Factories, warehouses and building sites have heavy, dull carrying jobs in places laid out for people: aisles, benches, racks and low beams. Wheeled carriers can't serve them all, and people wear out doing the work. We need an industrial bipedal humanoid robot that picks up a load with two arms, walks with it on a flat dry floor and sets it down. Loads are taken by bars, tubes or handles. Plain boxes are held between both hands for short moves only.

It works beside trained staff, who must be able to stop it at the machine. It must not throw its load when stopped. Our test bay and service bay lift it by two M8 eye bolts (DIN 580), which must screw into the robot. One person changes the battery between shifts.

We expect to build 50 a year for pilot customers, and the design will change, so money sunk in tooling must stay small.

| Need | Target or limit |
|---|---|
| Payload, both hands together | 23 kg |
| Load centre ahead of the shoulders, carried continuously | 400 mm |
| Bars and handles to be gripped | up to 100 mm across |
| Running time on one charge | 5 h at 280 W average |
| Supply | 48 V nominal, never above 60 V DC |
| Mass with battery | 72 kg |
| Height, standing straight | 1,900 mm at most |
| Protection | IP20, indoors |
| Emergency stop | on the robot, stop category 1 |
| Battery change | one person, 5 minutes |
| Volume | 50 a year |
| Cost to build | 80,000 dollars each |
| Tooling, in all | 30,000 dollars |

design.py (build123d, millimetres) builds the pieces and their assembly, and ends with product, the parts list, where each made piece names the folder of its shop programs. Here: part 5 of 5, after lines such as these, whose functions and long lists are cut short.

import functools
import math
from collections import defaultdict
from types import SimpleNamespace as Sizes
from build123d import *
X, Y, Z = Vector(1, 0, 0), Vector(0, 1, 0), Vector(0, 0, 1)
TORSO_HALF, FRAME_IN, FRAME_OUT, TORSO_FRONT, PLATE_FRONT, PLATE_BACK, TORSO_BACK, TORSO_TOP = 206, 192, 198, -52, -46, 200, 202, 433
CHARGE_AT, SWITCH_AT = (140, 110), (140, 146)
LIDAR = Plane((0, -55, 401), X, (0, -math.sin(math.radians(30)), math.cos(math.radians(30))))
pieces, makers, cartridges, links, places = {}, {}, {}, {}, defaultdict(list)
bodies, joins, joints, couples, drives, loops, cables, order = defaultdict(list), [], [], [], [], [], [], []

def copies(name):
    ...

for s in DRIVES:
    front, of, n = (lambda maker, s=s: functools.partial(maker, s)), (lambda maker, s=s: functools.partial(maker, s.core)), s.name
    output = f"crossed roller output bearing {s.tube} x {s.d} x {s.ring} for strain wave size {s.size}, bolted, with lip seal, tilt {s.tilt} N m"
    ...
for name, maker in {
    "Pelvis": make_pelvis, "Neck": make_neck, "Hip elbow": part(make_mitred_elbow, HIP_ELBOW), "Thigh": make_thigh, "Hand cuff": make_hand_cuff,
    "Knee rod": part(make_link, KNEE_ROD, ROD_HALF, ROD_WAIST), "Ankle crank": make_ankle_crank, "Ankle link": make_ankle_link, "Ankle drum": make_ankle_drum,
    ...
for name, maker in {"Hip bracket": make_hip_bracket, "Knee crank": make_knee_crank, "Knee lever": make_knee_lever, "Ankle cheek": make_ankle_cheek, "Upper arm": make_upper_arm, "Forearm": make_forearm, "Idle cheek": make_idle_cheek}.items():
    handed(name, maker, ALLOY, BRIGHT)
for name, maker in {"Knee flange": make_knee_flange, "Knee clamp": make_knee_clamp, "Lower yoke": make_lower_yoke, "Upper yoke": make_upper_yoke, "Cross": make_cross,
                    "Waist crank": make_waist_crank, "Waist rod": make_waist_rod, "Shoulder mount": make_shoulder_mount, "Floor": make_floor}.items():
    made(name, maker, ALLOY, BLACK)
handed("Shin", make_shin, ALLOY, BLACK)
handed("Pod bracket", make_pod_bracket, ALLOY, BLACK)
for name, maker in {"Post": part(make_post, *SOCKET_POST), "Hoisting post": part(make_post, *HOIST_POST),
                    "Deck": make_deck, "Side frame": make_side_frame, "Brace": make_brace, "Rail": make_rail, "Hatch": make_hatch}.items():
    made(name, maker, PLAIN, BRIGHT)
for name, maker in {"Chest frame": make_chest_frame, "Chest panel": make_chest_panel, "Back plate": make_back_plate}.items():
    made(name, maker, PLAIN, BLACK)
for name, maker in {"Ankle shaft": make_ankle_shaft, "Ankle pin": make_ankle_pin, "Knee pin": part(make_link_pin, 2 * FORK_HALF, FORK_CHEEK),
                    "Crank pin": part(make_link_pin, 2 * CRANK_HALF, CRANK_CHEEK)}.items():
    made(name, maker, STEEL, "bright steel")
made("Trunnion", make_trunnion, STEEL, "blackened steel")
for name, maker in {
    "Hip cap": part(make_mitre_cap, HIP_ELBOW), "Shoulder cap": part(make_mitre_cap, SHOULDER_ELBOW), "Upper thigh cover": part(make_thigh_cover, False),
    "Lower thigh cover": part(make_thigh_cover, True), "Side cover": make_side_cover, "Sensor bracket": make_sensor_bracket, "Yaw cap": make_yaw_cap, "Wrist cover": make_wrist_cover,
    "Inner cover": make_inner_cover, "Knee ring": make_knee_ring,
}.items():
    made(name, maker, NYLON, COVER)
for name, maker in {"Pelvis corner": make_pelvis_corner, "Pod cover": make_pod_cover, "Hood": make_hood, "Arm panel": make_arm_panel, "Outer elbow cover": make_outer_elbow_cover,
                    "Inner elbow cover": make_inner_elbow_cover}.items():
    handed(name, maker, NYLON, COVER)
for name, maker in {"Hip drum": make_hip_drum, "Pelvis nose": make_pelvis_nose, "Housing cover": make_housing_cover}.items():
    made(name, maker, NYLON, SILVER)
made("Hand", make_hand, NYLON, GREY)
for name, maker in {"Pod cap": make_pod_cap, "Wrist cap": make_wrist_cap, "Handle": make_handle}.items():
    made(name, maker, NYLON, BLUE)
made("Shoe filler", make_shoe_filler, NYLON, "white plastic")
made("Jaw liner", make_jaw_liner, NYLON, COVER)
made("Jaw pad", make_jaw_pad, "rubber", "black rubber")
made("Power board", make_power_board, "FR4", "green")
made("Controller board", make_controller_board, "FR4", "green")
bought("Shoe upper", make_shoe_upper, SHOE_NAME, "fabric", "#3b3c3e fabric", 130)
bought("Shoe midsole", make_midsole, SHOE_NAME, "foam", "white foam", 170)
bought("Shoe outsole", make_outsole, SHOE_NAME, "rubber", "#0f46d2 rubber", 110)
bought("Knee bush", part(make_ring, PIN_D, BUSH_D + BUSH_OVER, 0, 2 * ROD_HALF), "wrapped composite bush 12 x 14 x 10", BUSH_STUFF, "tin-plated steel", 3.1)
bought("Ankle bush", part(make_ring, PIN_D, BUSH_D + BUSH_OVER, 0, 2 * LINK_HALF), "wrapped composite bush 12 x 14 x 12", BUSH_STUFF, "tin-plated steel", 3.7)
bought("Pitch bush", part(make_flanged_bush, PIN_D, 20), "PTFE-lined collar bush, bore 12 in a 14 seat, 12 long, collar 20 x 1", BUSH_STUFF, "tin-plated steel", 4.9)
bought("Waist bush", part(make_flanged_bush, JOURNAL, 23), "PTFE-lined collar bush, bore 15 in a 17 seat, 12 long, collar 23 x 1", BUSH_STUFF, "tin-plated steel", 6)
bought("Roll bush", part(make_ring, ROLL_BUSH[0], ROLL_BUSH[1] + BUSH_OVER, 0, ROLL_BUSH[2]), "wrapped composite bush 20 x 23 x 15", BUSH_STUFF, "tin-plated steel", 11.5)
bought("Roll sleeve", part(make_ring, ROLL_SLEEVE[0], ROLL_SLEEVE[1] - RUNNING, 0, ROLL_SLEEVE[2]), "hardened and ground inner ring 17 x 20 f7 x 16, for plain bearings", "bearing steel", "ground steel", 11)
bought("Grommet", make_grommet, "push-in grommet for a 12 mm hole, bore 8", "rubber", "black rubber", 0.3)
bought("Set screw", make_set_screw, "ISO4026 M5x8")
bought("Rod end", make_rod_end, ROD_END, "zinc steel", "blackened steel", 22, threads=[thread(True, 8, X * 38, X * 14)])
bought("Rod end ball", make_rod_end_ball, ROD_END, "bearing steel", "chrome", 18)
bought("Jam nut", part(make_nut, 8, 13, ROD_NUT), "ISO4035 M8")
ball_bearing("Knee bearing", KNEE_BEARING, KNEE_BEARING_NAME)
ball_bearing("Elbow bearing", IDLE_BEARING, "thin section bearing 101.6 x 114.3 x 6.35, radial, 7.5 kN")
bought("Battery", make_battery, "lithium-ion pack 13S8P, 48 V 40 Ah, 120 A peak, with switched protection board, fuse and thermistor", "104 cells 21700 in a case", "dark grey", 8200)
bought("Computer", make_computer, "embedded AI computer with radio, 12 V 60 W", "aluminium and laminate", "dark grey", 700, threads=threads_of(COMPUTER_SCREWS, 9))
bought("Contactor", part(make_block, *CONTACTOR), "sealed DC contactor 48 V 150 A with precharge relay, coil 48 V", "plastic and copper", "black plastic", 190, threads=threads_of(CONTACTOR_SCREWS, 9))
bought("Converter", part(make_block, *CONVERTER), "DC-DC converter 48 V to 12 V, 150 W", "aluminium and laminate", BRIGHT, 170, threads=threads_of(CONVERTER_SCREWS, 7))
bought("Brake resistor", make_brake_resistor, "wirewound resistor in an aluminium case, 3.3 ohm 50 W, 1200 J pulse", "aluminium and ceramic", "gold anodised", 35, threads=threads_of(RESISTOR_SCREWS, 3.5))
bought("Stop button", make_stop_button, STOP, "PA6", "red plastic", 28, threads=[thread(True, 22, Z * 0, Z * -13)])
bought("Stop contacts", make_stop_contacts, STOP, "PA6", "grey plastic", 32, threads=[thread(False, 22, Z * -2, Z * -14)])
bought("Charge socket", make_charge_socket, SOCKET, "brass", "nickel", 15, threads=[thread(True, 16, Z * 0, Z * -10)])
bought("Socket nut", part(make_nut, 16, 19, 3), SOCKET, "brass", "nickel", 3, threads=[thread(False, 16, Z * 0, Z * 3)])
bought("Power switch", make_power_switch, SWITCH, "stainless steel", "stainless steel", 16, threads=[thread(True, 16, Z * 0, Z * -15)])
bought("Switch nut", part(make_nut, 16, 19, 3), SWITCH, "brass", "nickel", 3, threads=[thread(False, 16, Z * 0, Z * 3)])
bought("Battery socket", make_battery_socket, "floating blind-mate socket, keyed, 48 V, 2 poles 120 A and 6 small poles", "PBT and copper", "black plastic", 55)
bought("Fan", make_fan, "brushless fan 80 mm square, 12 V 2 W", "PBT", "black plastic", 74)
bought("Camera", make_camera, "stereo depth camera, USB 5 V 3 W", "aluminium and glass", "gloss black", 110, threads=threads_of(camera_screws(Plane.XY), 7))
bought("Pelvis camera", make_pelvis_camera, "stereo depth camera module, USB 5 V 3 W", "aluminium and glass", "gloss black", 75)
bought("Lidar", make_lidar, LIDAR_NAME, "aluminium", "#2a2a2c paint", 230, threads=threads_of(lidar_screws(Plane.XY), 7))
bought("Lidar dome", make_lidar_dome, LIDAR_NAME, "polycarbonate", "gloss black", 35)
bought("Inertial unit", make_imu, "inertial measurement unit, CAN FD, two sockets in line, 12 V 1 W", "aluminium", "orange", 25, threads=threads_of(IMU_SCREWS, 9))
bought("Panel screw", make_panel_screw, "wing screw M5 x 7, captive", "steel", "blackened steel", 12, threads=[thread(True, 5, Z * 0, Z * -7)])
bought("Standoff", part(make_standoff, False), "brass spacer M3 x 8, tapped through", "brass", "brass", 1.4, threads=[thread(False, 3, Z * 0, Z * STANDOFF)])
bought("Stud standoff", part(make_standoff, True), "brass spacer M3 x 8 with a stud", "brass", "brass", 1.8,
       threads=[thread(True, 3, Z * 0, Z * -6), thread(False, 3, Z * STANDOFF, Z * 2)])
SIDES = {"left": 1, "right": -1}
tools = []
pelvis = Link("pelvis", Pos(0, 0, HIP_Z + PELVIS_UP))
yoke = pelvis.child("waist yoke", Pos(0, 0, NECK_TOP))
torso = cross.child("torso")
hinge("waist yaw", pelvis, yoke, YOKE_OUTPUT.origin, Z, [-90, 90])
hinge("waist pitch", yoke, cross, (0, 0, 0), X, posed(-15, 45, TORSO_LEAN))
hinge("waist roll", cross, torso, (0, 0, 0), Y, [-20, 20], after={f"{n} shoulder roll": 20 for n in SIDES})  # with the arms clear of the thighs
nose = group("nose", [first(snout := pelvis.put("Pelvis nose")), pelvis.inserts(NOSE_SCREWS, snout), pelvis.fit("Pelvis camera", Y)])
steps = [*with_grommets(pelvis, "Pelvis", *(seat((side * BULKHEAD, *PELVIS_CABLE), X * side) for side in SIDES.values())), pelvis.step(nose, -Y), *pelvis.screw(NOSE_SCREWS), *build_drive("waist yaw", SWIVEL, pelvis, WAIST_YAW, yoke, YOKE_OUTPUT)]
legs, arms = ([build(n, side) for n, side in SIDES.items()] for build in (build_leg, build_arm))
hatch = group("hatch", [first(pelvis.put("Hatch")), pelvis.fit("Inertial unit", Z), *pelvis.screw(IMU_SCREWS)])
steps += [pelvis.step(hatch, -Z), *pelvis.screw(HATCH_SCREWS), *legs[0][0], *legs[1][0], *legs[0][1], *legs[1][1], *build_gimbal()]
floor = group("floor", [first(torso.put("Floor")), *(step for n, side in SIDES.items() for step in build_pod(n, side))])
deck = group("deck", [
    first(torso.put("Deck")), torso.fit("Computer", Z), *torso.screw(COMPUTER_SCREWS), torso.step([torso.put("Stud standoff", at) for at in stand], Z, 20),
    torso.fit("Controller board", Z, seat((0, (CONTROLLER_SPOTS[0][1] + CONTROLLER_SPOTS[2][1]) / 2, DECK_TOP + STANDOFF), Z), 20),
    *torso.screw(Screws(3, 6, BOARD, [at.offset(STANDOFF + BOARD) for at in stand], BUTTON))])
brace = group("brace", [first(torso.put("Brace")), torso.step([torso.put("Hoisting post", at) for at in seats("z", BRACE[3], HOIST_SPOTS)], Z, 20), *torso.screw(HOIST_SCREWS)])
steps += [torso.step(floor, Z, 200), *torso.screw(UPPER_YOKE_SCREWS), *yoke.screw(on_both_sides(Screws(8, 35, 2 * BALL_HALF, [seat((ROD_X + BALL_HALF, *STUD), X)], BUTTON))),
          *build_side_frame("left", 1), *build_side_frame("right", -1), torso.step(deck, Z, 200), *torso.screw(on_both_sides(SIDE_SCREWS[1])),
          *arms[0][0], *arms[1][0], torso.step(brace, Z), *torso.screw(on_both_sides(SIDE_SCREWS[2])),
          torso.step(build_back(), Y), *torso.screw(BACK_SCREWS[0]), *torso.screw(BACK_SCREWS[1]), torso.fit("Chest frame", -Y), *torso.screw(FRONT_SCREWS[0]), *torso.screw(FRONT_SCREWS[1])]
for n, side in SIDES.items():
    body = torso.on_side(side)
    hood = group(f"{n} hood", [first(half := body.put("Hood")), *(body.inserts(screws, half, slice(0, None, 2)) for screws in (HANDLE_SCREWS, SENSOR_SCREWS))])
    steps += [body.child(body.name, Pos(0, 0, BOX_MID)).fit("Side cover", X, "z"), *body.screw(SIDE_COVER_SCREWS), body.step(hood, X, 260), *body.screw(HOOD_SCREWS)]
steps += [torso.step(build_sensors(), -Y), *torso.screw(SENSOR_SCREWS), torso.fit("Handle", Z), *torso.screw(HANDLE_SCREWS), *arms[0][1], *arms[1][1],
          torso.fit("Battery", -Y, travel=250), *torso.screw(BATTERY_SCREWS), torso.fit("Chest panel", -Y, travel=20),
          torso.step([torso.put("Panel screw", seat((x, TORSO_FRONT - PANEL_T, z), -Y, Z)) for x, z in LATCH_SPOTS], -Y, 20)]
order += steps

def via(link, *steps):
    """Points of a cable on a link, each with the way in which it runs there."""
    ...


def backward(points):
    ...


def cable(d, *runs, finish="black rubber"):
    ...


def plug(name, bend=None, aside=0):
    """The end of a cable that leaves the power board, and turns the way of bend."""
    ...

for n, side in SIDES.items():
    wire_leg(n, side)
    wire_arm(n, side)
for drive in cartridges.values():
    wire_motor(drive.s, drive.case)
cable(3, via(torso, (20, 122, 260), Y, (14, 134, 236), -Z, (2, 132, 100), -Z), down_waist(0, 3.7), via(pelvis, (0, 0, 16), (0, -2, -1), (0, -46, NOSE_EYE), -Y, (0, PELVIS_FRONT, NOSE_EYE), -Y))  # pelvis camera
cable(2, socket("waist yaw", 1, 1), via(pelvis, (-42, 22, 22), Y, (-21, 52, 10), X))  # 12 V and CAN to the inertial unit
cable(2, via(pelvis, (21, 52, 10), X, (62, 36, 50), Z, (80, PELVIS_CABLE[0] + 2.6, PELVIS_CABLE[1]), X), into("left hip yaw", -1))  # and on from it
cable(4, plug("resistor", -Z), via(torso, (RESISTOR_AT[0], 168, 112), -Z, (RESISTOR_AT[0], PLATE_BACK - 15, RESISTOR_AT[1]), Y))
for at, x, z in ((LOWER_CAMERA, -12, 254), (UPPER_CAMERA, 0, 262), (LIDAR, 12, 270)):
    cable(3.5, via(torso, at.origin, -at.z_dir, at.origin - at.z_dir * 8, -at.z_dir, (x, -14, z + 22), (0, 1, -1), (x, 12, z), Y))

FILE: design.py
cable(7, via(torso, (-130, 132, 192), Y, (-102, 156, 182), (3, 1, -0.8)), backward(plug("pack plus")), finish="red rubber")
cable(7, via(torso, (-110, 132, 202), Y, (-88, 154, 196), (1, 0.6, -0.2)), backward(plug("pack minus")))
cable(7, plug("to contactor", (-1, 0, -0.2)), via(torso, (-120, 162, 146), -X), finish="red rubber")
cable(7, plug("from contactor", (-1, 0, 1)), via(torso, (-104, 166, 214), -X, (-135, 172, 184), -Z, (-135, 172, 162), -Z), finish="red rubber")
cable(4, plug("converter", -Z), via(torso, (-34, 176, 106), Y))
cable(4, plug("12 V", -Z), via(torso, (-46, 150, 128), -Z, (-50, 176, 100), Y))
cable(3, plug("stop button", X), via(torso, (80, 140, 176), (2, 0, 1), (122, 136, 195), X, (140, 155, 195), Y))
cable(3, plug("coil", -X), via(torso, (-122, 132, 128), -X, (-140, 150, 125), Y))
cable(4, via(torso, (CHARGE_AT[0], 188, CHARGE_AT[1]), -Y, (90, 136, 122), -X, (-70, 138, 160), (-3, 0, 1), (-96, 145, 178), (-1, 0, 1), (-107, 132, 190), -Y))  # charging
cable(2.5, via(torso, (SWITCH_AT[0], TORSO_BACK - 26, SWITCH_AT[1]), -Y, (100, 128, 150), -X, (-70, 128, 206), (-3, 0, 1), (-104, 142, 212), -X, (-121, 132, 205), -Y))  # power button
cable(4, plug("computer"), via(torso, (-20, 150, 216), (0, -2, 1), (-20, 136, 242), Z, (-20, 122, 256), -Y))
cable(4, plug("controller"), via(torso, (24, 146, 214), (-1, -2, 1), (-4, 127.5, 250), Z, (-14, 130, 276), (-1, 1, 0), (-25, 141, 260), -Z))
cable(2.5, plug("lidar"), via(torso, (-10, 150, 214), (0, -2, 1), (-10, 128, 244), Z, (-10, 126, 300), Z, (-8, 100, 326), -Y, (0, 0, 352), (0, -3, 1)), backward(via(torso, LIDAR.origin - X * 3.2, -LIDAR.z_dir, LIDAR.origin - X * 3.2 - LIDAR.z_dir * 8, -LIDAR.z_dir)))
cable(4, via(torso, (32, 122, 276), Y, (32, 141, 260), -Z))  # USB

ARMS, LEGS = ("shoulder pitch", "shoulder roll", "arm yaw", "elbow", "forearm roll", "wrist pitch", "hand roll"), ("hip yaw", "hip roll", "hip pitch", "knee", "ankle pitch", "ankle roll")
WAIST_AXES = ("waist yaw", "waist pitch", "waist roll")
REST, STAND, STEP = (0, 0, 0, 0, 0, 0), (0, 0, 20, 9, -11, 0), (12, 8, 48, 72, 14, 8)


def stance(seconds, waist, arms, left=STAND, right=STAND):
    move = dict(zip(WAIST_AXES, waist))
    for n, leg in zip(SIDES, (left, right)):
        move.update({f"{n} {joint}": angle for joint, angle in zip(ARMS + LEGS, (*arms, *leg))})
    return dict(move=move, seconds=seconds)


CARRY = (-8, 4, -8, 72, 10, -22, 0)
show = [
    stance(0.5, (0, 0, -3), (0,) * 7, STEP, REST), stance(0.5, (0, 0, 0), (0,) * 7, right=REST), stance(0.5, (0, 0, 3), (0,) * 7, right=STEP),
    stance(1.1, (0, 20, 0), (28, 6, -12, 12, 10, -26, 0)), stance(1.1, (0, 0, 0), CARRY),
    stance(0.6, (-8, 0, -5), CARRY, left=STEP), stance(0.5, (0, 0, 0), CARRY), stance(0.6, (8, 0, 5), CARRY, right=STEP), stance(0.5, (0, 0, 0), CARRY),
    stance(1.3, (50, -4, 0), (22, 8, -10, 78, 40, -38, -30)), stance(0.9, (30, 0, 0), (20, 34, 24, 50, -50, 10, 60)),
    stance(0.6, (10, 0, 0), (8, 10, 8, 20, -15, 0, 20), right=STEP), stance(0.5, (0, 0, 0), (0,) * 7, STEP, REST), stance(0.5, (0, 0, 0), (0,) * 7, REST, REST)]


if __name__ == "__main__":
    assembly = Compound(children=[
        *copies("Ankle cheek left"),  # Ankle cheek left
        *copies("Ankle cheek right"),  # Ankle cheek right
        *copies("Ankle crank"),  # Ankle crank
        *copies("Ankle drum"),  # Ankle drum
        *copies("Ankle link"),  # Ankle link
        *copies("Ankle pin"),  # Ankle pin
        *copies("Ankle shaft"),  # Ankle shaft
        *copies("Ankle stirrup"),  # Ankle stirrup
        *copies("Arm panel left"),  # Arm panel left
        *copies("Arm panel right"),  # Arm panel right
        *copies("Back plate"),  # Back plate
        *copies("Brace"),  # Brace
        *copies("Chest frame"),  # Chest frame
        *copies("Chest panel"),  # Chest panel
        *copies("Controller board"),  # Controller board
        *copies("Crank pin"),  # Crank pin
        *copies("Cross"),  # Cross
        *copies("Deck"),  # Deck
        *copies("Drive17 cable tube"),  # Drive17 cable tube
        *copies("Drive17 driver board"),  # Drive17 driver board
        *copies("Drive17 end shield"),  # Drive17 end shield
        *copies("Drive17 gear housing"),  # Drive17 gear housing
        *copies("Drive17 motor housing"),  # Drive17 motor housing
        *copies("Drive17 rotor shaft"),  # Drive17 rotor shaft
        *copies("Drive20 cable tube"),  # Drive20 cable tube
        *copies("Drive20 driver board"),  # Drive20 driver board
        *copies("Drive20 end shield"),  # Drive20 end shield
        *copies("Drive20 gear housing"),  # Drive20 gear housing
        *copies("Drive20 long cable tube"),  # Drive20 long cable tube
        *copies("Drive20 long motor housing"),  # Drive20 long motor housing
        *copies("Drive20 long rotor shaft"),  # Drive20 long rotor shaft
        *copies("Drive20 motor housing"),  # Drive20 motor housing
        *copies("Drive20 rotor shaft"),  # Drive20 rotor shaft
        *copies("Drive20 wide gear housing"),  # Drive20 wide gear housing
        *copies("Drive25 cable tube"),  # Drive25 cable tube
        *copies("Drive25 driver board"),  # Drive25 driver board
        *copies("Drive25 end shield"),  # Drive25 end shield
        *copies("Drive25 gear housing"),  # Drive25 gear housing
        *copies("Drive25 motor housing"),  # Drive25 motor housing
        *copies("Drive25 rotor shaft"),  # Drive25 rotor shaft
        *copies("Drive25 wide gear housing"),  # Drive25 wide gear housing
        *copies("Drive32 cable tube"),  # Drive32 cable tube
        *copies("Drive32 driver board"),  # Drive32 driver board
        *copies("Drive32 end shield"),  # Drive32 end shield
        *copies("Drive32 gear housing"),  # Drive32 gear housing
        *copies("Drive32 motor housing"),  # Drive32 motor housing
        *copies("Drive32 rotor shaft"),  # Drive32 rotor shaft
        *copies("Floor"),  # Floor
        *copies("Foot bracket"),  # Foot bracket
        *copies("Foot plate"),  # Foot plate
        *copies("Forearm left"),  # Forearm left
        *copies("Forearm right"),  # Forearm right
        *copies("Hand"),  # Hand
        *copies("Hand cuff"),  # Hand cuff
        *copies("Handle"),  # Handle
        *copies("Hatch"),  # Hatch
        *copies("Hip bracket left"),  # Hip bracket left
        *copies("Hip bracket right"),  # Hip bracket right
        *copies("Hip cap"),  # Hip cap
        *copies("Hip drum"),  # Hip drum
        *copies("Hip elbow"),  # Hip elbow
        *copies("Hoisting post"),  # Hoisting post
        *copies("Hood left"),  # Hood left
        *copies("Hood right"),  # Hood right
        *copies("Housing cover"),  # Housing cover
        *copies("Idle cheek left"),  # Idle cheek left
        *copies("Idle cheek right"),  # Idle cheek right
        *copies("Inner cover"),  # Inner cover
        *copies("Inner elbow cover left"),  # Inner elbow cover left
        *copies("Inner elbow cover right"),  # Inner elbow cover right
        *copies("Jaw liner"),  # Jaw liner
        *copies("Jaw pad"),  # Jaw pad
        *copies("Knee clamp"),  # Knee clamp
        *copies("Knee crank left"),  # Knee crank left
        *copies("Knee crank right"),  # Knee crank right
        *copies("Knee flange"),  # Knee flange
        *copies("Knee lever left"),  # Knee lever left
        *copies("Knee lever right"),  # Knee lever right
        *copies("Knee pin"),  # Knee pin
        *copies("Knee ring"),  # Knee ring
        *copies("Knee rod"),  # Knee rod
        *copies("Lower thigh cover"),  # Lower thigh cover
        *copies("Lower yoke"),  # Lower yoke
        *copies("Neck"),  # Neck
        *copies("Outer elbow cover left"),  # Outer elbow cover left
        *copies("Outer elbow cover right"),  # Outer elbow cover right
        *copies("Pelvis"),  # Pelvis
        *copies("Pelvis corner left"),  # Pelvis corner left
        *copies("Pelvis corner right"),  # Pelvis corner right
        *copies("Pelvis nose"),  # Pelvis nose
        *copies("Pod bracket left"),  # Pod bracket left
        *copies("Pod bracket right"),  # Pod bracket right
        *copies("Pod cap"),  # Pod cap
        *copies("Pod cover left"),  # Pod cover left
        *copies("Pod cover right"),  # Pod cover right
        *copies("Post"),  # Post
        *copies("Power board"),  # Power board
        *copies("Rail"),  # Rail
        *copies("Sensor bracket"),  # Sensor bracket
        *copies("Shin left"),  # Shin left
        *copies("Shin right"),  # Shin right
        *copies("Shoe filler"),  # Shoe filler
        *copies("Shoulder cap"),  # Shoulder cap
        *copies("Shoulder elbow"),  # Shoulder elbow
        *copies("Shoulder housing"),  # Shoulder housing
        *copies("Shoulder mount"),  # Shoulder mount
        *copies("Side cover"),  # Side cover
        *copies("Side frame"),  # Side frame
        *copies("Thigh"),  # Thigh
        *copies("Trunnion"),  # Trunnion
        *copies("Upper arm left"),  # Upper arm left
        *copies("Upper arm right"),  # Upper arm right
        *copies("Upper thigh cover"),  # Upper thigh cover
        *copies("Upper yoke"),  # Upper yoke
        *copies("Waist crank"),  # Waist crank
        *copies("Waist rod"),  # Waist rod
        *copies("Wrist bracket"),  # Wrist bracket
        *copies("Wrist cap"),  # Wrist cap
        *copies("Wrist cover"),  # Wrist cover
        *copies("Wrist yoke"),  # Wrist yoke
        *copies("Yaw cap"),  # Yaw cap
        *copies("Yaw mount"),  # Yaw mount
        *copies("Ankle bush"),  # Ankle bush
        *copies("Battery"),  # Battery
        *copies("Battery socket"),  # Battery socket
        *copies("Bearing 6802 inner ring"),  # Bearing 6802 inner ring
        *copies("Bearing 6802 outer ring"),  # Bearing 6802 outer ring
        *copies("Bearing 6803 inner ring"),  # Bearing 6803 inner ring
        *copies("Bearing 6803 outer ring"),  # Bearing 6803 outer ring
        *copies("Bearing 6804 inner ring"),  # Bearing 6804 inner ring
        *copies("Bearing 6804 outer ring"),  # Bearing 6804 outer ring
        *copies("Bearing 6806 inner ring"),  # Bearing 6806 inner ring
        *copies("Bearing 6806 outer ring"),  # Bearing 6806 outer ring
        *copies("Brake resistor"),  # Brake resistor
        *copies("Camera"),  # Camera
        *copies("Charge socket"),  # Charge socket
        *copies("Computer"),  # Computer
        *copies("Contactor"),  # Contactor
        *copies("Converter"),  # Converter
        *copies("Dowel 3x10"),  # Dowel 3x10
        *copies("Dowel 4x10"),  # Dowel 4x10
        *copies("Dowel 5x10"),  # Dowel 5x10
        *copies("Drive17 circular spline"),  # Drive17 circular spline
        *copies("Drive17 flexspline"),  # Drive17 flexspline
        *copies("Drive17 motor encoder ring"),  # Drive17 motor encoder ring
        *copies("Drive17 output encoder ring"),  # Drive17 output encoder ring
        *copies("Drive17 output inner ring"),  # Drive17 output inner ring
        *copies("Drive17 output outer ring"),  # Drive17 output outer ring
        *copies("Drive17 rotor"),  # Drive17 rotor
        *copies("Drive17 stator"),  # Drive17 stator
        *copies("Drive17 tube seal"),  # Drive17 tube seal
        *copies("Drive17 wave generator"),  # Drive17 wave generator
        *copies("Drive17 wave spring"),  # Drive17 wave spring
        *copies("Drive20 circular spline"),  # Drive20 circular spline
        *copies("Drive20 flexspline"),  # Drive20 flexspline
        *copies("Drive20 long rotor"),  # Drive20 long rotor
        *copies("Drive20 long stator"),  # Drive20 long stator
        *copies("Drive20 motor encoder ring"),  # Drive20 motor encoder ring
        *copies("Drive20 output encoder ring"),  # Drive20 output encoder ring
        *copies("Drive20 output inner ring"),  # Drive20 output inner ring
        *copies("Drive20 output outer ring"),  # Drive20 output outer ring
        *copies("Drive20 rotor"),  # Drive20 rotor
        *copies("Drive20 slow circular spline"),  # Drive20 slow circular spline
        *copies("Drive20 slow flexspline"),  # Drive20 slow flexspline
        *copies("Drive20 slow wave generator"),  # Drive20 slow wave generator
        *copies("Drive20 stator"),  # Drive20 stator
        *copies("Drive20 tube seal"),  # Drive20 tube seal
        *copies("Drive20 wave generator"),  # Drive20 wave generator
        *copies("Drive20 wave spring"),  # Drive20 wave spring
        *copies("Drive20 wide output inner ring"),  # Drive20 wide output inner ring
        *copies("Drive20 wide output outer ring"),  # Drive20 wide output outer ring
        *copies("Drive25 circular spline"),  # Drive25 circular spline
        *copies("Drive25 flexspline"),  # Drive25 flexspline
        *copies("Drive25 motor encoder ring"),  # Drive25 motor encoder ring
        *copies("Drive25 output encoder ring"),  # Drive25 output encoder ring
        *copies("Drive25 output inner ring"),  # Drive25 output inner ring
        *copies("Drive25 output outer ring"),  # Drive25 output outer ring
        *copies("Drive25 rotor"),  # Drive25 rotor
        *copies("Drive25 slow circular spline"),  # Drive25 slow circular spline
        *copies("Drive25 slow flexspline"),  # Drive25 slow flexspline
        *copies("Drive25 slow wave generator"),  # Drive25 slow wave generator
        *copies("Drive25 stator"),  # Drive25 stator
        *copies("Drive25 tube seal"),  # Drive25 tube seal
        *copies("Drive25 wave generator"),  # Drive25 wave generator
        *copies("Drive25 wave spring"),  # Drive25 wave spring
        *copies("Drive25 wide output inner ring"),  # Drive25 wide output inner ring
        *copies("Drive25 wide output outer ring"),  # Drive25 wide output outer ring
        *copies("Drive32 circular spline"),  # Drive32 circular spline
        *copies("Drive32 flexspline"),  # Drive32 flexspline
        *copies("Drive32 motor encoder ring"),  # Drive32 motor encoder ring
        *copies("Drive32 output encoder ring"),  # Drive32 output encoder ring
        *copies("Drive32 output inner ring"),  # Drive32 output inner ring
        *copies("Drive32 output outer ring"),  # Drive32 output outer ring
        *copies("Drive32 rotor"),  # Drive32 rotor
        *copies("Drive32 stator"),  # Drive32 stator
        *copies("Drive32 tube seal"),  # Drive32 tube seal
        *copies("Drive32 wave generator"),  # Drive32 wave generator
        *copies("Drive32 wave spring"),  # Drive32 wave spring

        *copies("Elbow bearing inner ring"),  # Elbow bearing inner ring
        *copies("Elbow bearing outer ring"),  # Elbow bearing outer ring
        *copies("Fan"),  # Fan
        *copies("Grommet"),  # Grommet
        *copies("Inertial unit"),  # Inertial unit
        *copies("Insert M2.5x6"),  # Insert M2.5x6
        *copies("Insert M3x6"),  # Insert M3x6
        *copies("Insert M4x8"),  # Insert M4x8
        *copies("Insert M5x10"),  # Insert M5x10
        *copies("Jam nut"),  # Jam nut
        *copies("Knee bearing inner ring"),  # Knee bearing inner ring
        *copies("Knee bearing outer ring"),  # Knee bearing outer ring
        *copies("Knee bush"),  # Knee bush
        *copies("Lidar"),  # Lidar
        *copies("Lidar dome"),  # Lidar dome
        *copies("Panel screw"),  # Panel screw
        *copies("Pelvis camera"),  # Pelvis camera
        *copies("Pitch bush"),  # Pitch bush
        *copies("Power switch"),  # Power switch
        *copies("Rod end"),  # Rod end
        *copies("Rod end ball"),  # Rod end ball
        *copies("Roll bush"),  # Roll bush
        *copies("Roll sleeve"),  # Roll sleeve
        *copies("Set screw"),  # Set screw
        *copies("Shoe midsole"),  # Shoe midsole
        *copies("Shoe outsole"),  # Shoe outsole
        *copies("Shoe upper"),  # Shoe upper
        *copies("Socket nut"),  # Socket nut
        *copies("Standoff"),  # Standoff
        *copies("Stop button"),  # Stop button
        *copies("Stop contacts"),  # Stop contacts
        *copies("Stud standoff"),  # Stud standoff
        *copies("Switch nut"),  # Switch nut
        *copies("Torque pin 3x26"),  # Torque pin 3x26
        *copies("Torque pin 3x28"),  # Torque pin 3x28
        *copies("Torque pin 3x45"),  # Torque pin 3x45
        *copies("Torque pin 4x10"),  # Torque pin 4x10
        *copies("Torque pin 4x30"),  # Torque pin 4x30
        *copies("Torque pin 4x50"),  # Torque pin 4x50
        *copies("Torque pin 5x10"),  # Torque pin 5x10
        *copies("Torque pin 5x60"),  # Torque pin 5x60
        *copies("Waist bush"),  # Waist bush
        *copies("Button screw M3x10"),  # Button screw M3x10
        *copies("Button screw M3x12"),  # Button screw M3x12
        *copies("Button screw M3x5"),  # Button screw M3x5
        *copies("Button screw M3x6"),  # Button screw M3x6
        *copies("Button screw M3x8"),  # Button screw M3x8
        *copies("Button screw M4x10"),  # Button screw M4x10
        *copies("Button screw M4x12"),  # Button screw M4x12
        *copies("Button screw M4x14"),  # Button screw M4x14
        *copies("Button screw M4x16"),  # Button screw M4x16
        *copies("Button screw M4x30"),  # Button screw M4x30
        *copies("Button screw M5x12"),  # Button screw M5x12
        *copies("Button screw M5x16"),  # Button screw M5x16
        *copies("Button screw M6x16"),  # Button screw M6x16
        *copies("Button screw M8x35"),  # Button screw M8x35
        *copies("Screw M2.5x10"),  # Screw M2.5x10
        *copies("Screw M2.5x14"),  # Screw M2.5x14
        *copies("Screw M2.5x5"),  # Screw M2.5x5
        *copies("Screw M2.5x6"),  # Screw M2.5x6
        *copies("Screw M2x14"),  # Screw M2x14
        *copies("Screw M3x10"),  # Screw M3x10
        *copies("Screw M3x12"),  # Screw M3x12
        *copies("Screw M3x30"),  # Screw M3x30
        *copies("Screw M3x40"),  # Screw M3x40
        *copies("Screw M3x50"),  # Screw M3x50
        *copies("Screw M3x8"),  # Screw M3x8
        *copies("Screw M4x10"),  # Screw M4x10
        *copies("Screw M4x12"),  # Screw M4x12
        *copies("Screw M4x14"),  # Screw M4x14
        *copies("Screw M4x16"),  # Screw M4x16
        *copies("Screw M4x18"),  # Screw M4x18
        *copies("Screw M4x20"),  # Screw M4x20
        *copies("Screw M4x25"),  # Screw M4x25
        *copies("Screw M4x30"),  # Screw M4x30
        *copies("Screw M4x45"),  # Screw M4x45
        *copies("Screw M4x55"),  # Screw M4x55
        *copies("Screw M4x8"),  # Screw M4x8
        *copies("Screw M5x10"),  # Screw M5x10
        *copies("Screw M5x12"),  # Screw M5x12
        *copies("Screw M5x16"),  # Screw M5x16
        *copies("Screw M5x20"),  # Screw M5x20
        *copies("Screw M5x22"),  # Screw M5x22
        *copies("Screw M5x30"),  # Screw M5x30
        *copies("Screw M5x45"),  # Screw M5x45
        *copies("Screw M5x55"),  # Screw M5x55
        *copies("Screw M5x65"),  # Screw M5x65
        *copies("Screw M6x10"),  # Screw M6x10
        *copies("Screw M6x16"),  # Screw M6x16
        *copies("Screw M8x25"),  # Screw M8x25
        *copies("Screw M8x35"),  # Screw M8x35
    ])
    product = dict(
        name="Noble Machines Moby", yearly=50, balances=True, pieces={name: pieces[name] for name in pieces if places[name]},
        bodies={name: bodies[name] for name in links}, joins=joins, joints=joints, couples=couples, loops=loops, drives=drives, tools=tools, cables=cables, order=order, show=show,
        spec=dict(grams=72000, size=[None, None, 1700], volts=48, watts=280, run_hours=5, ip=20))
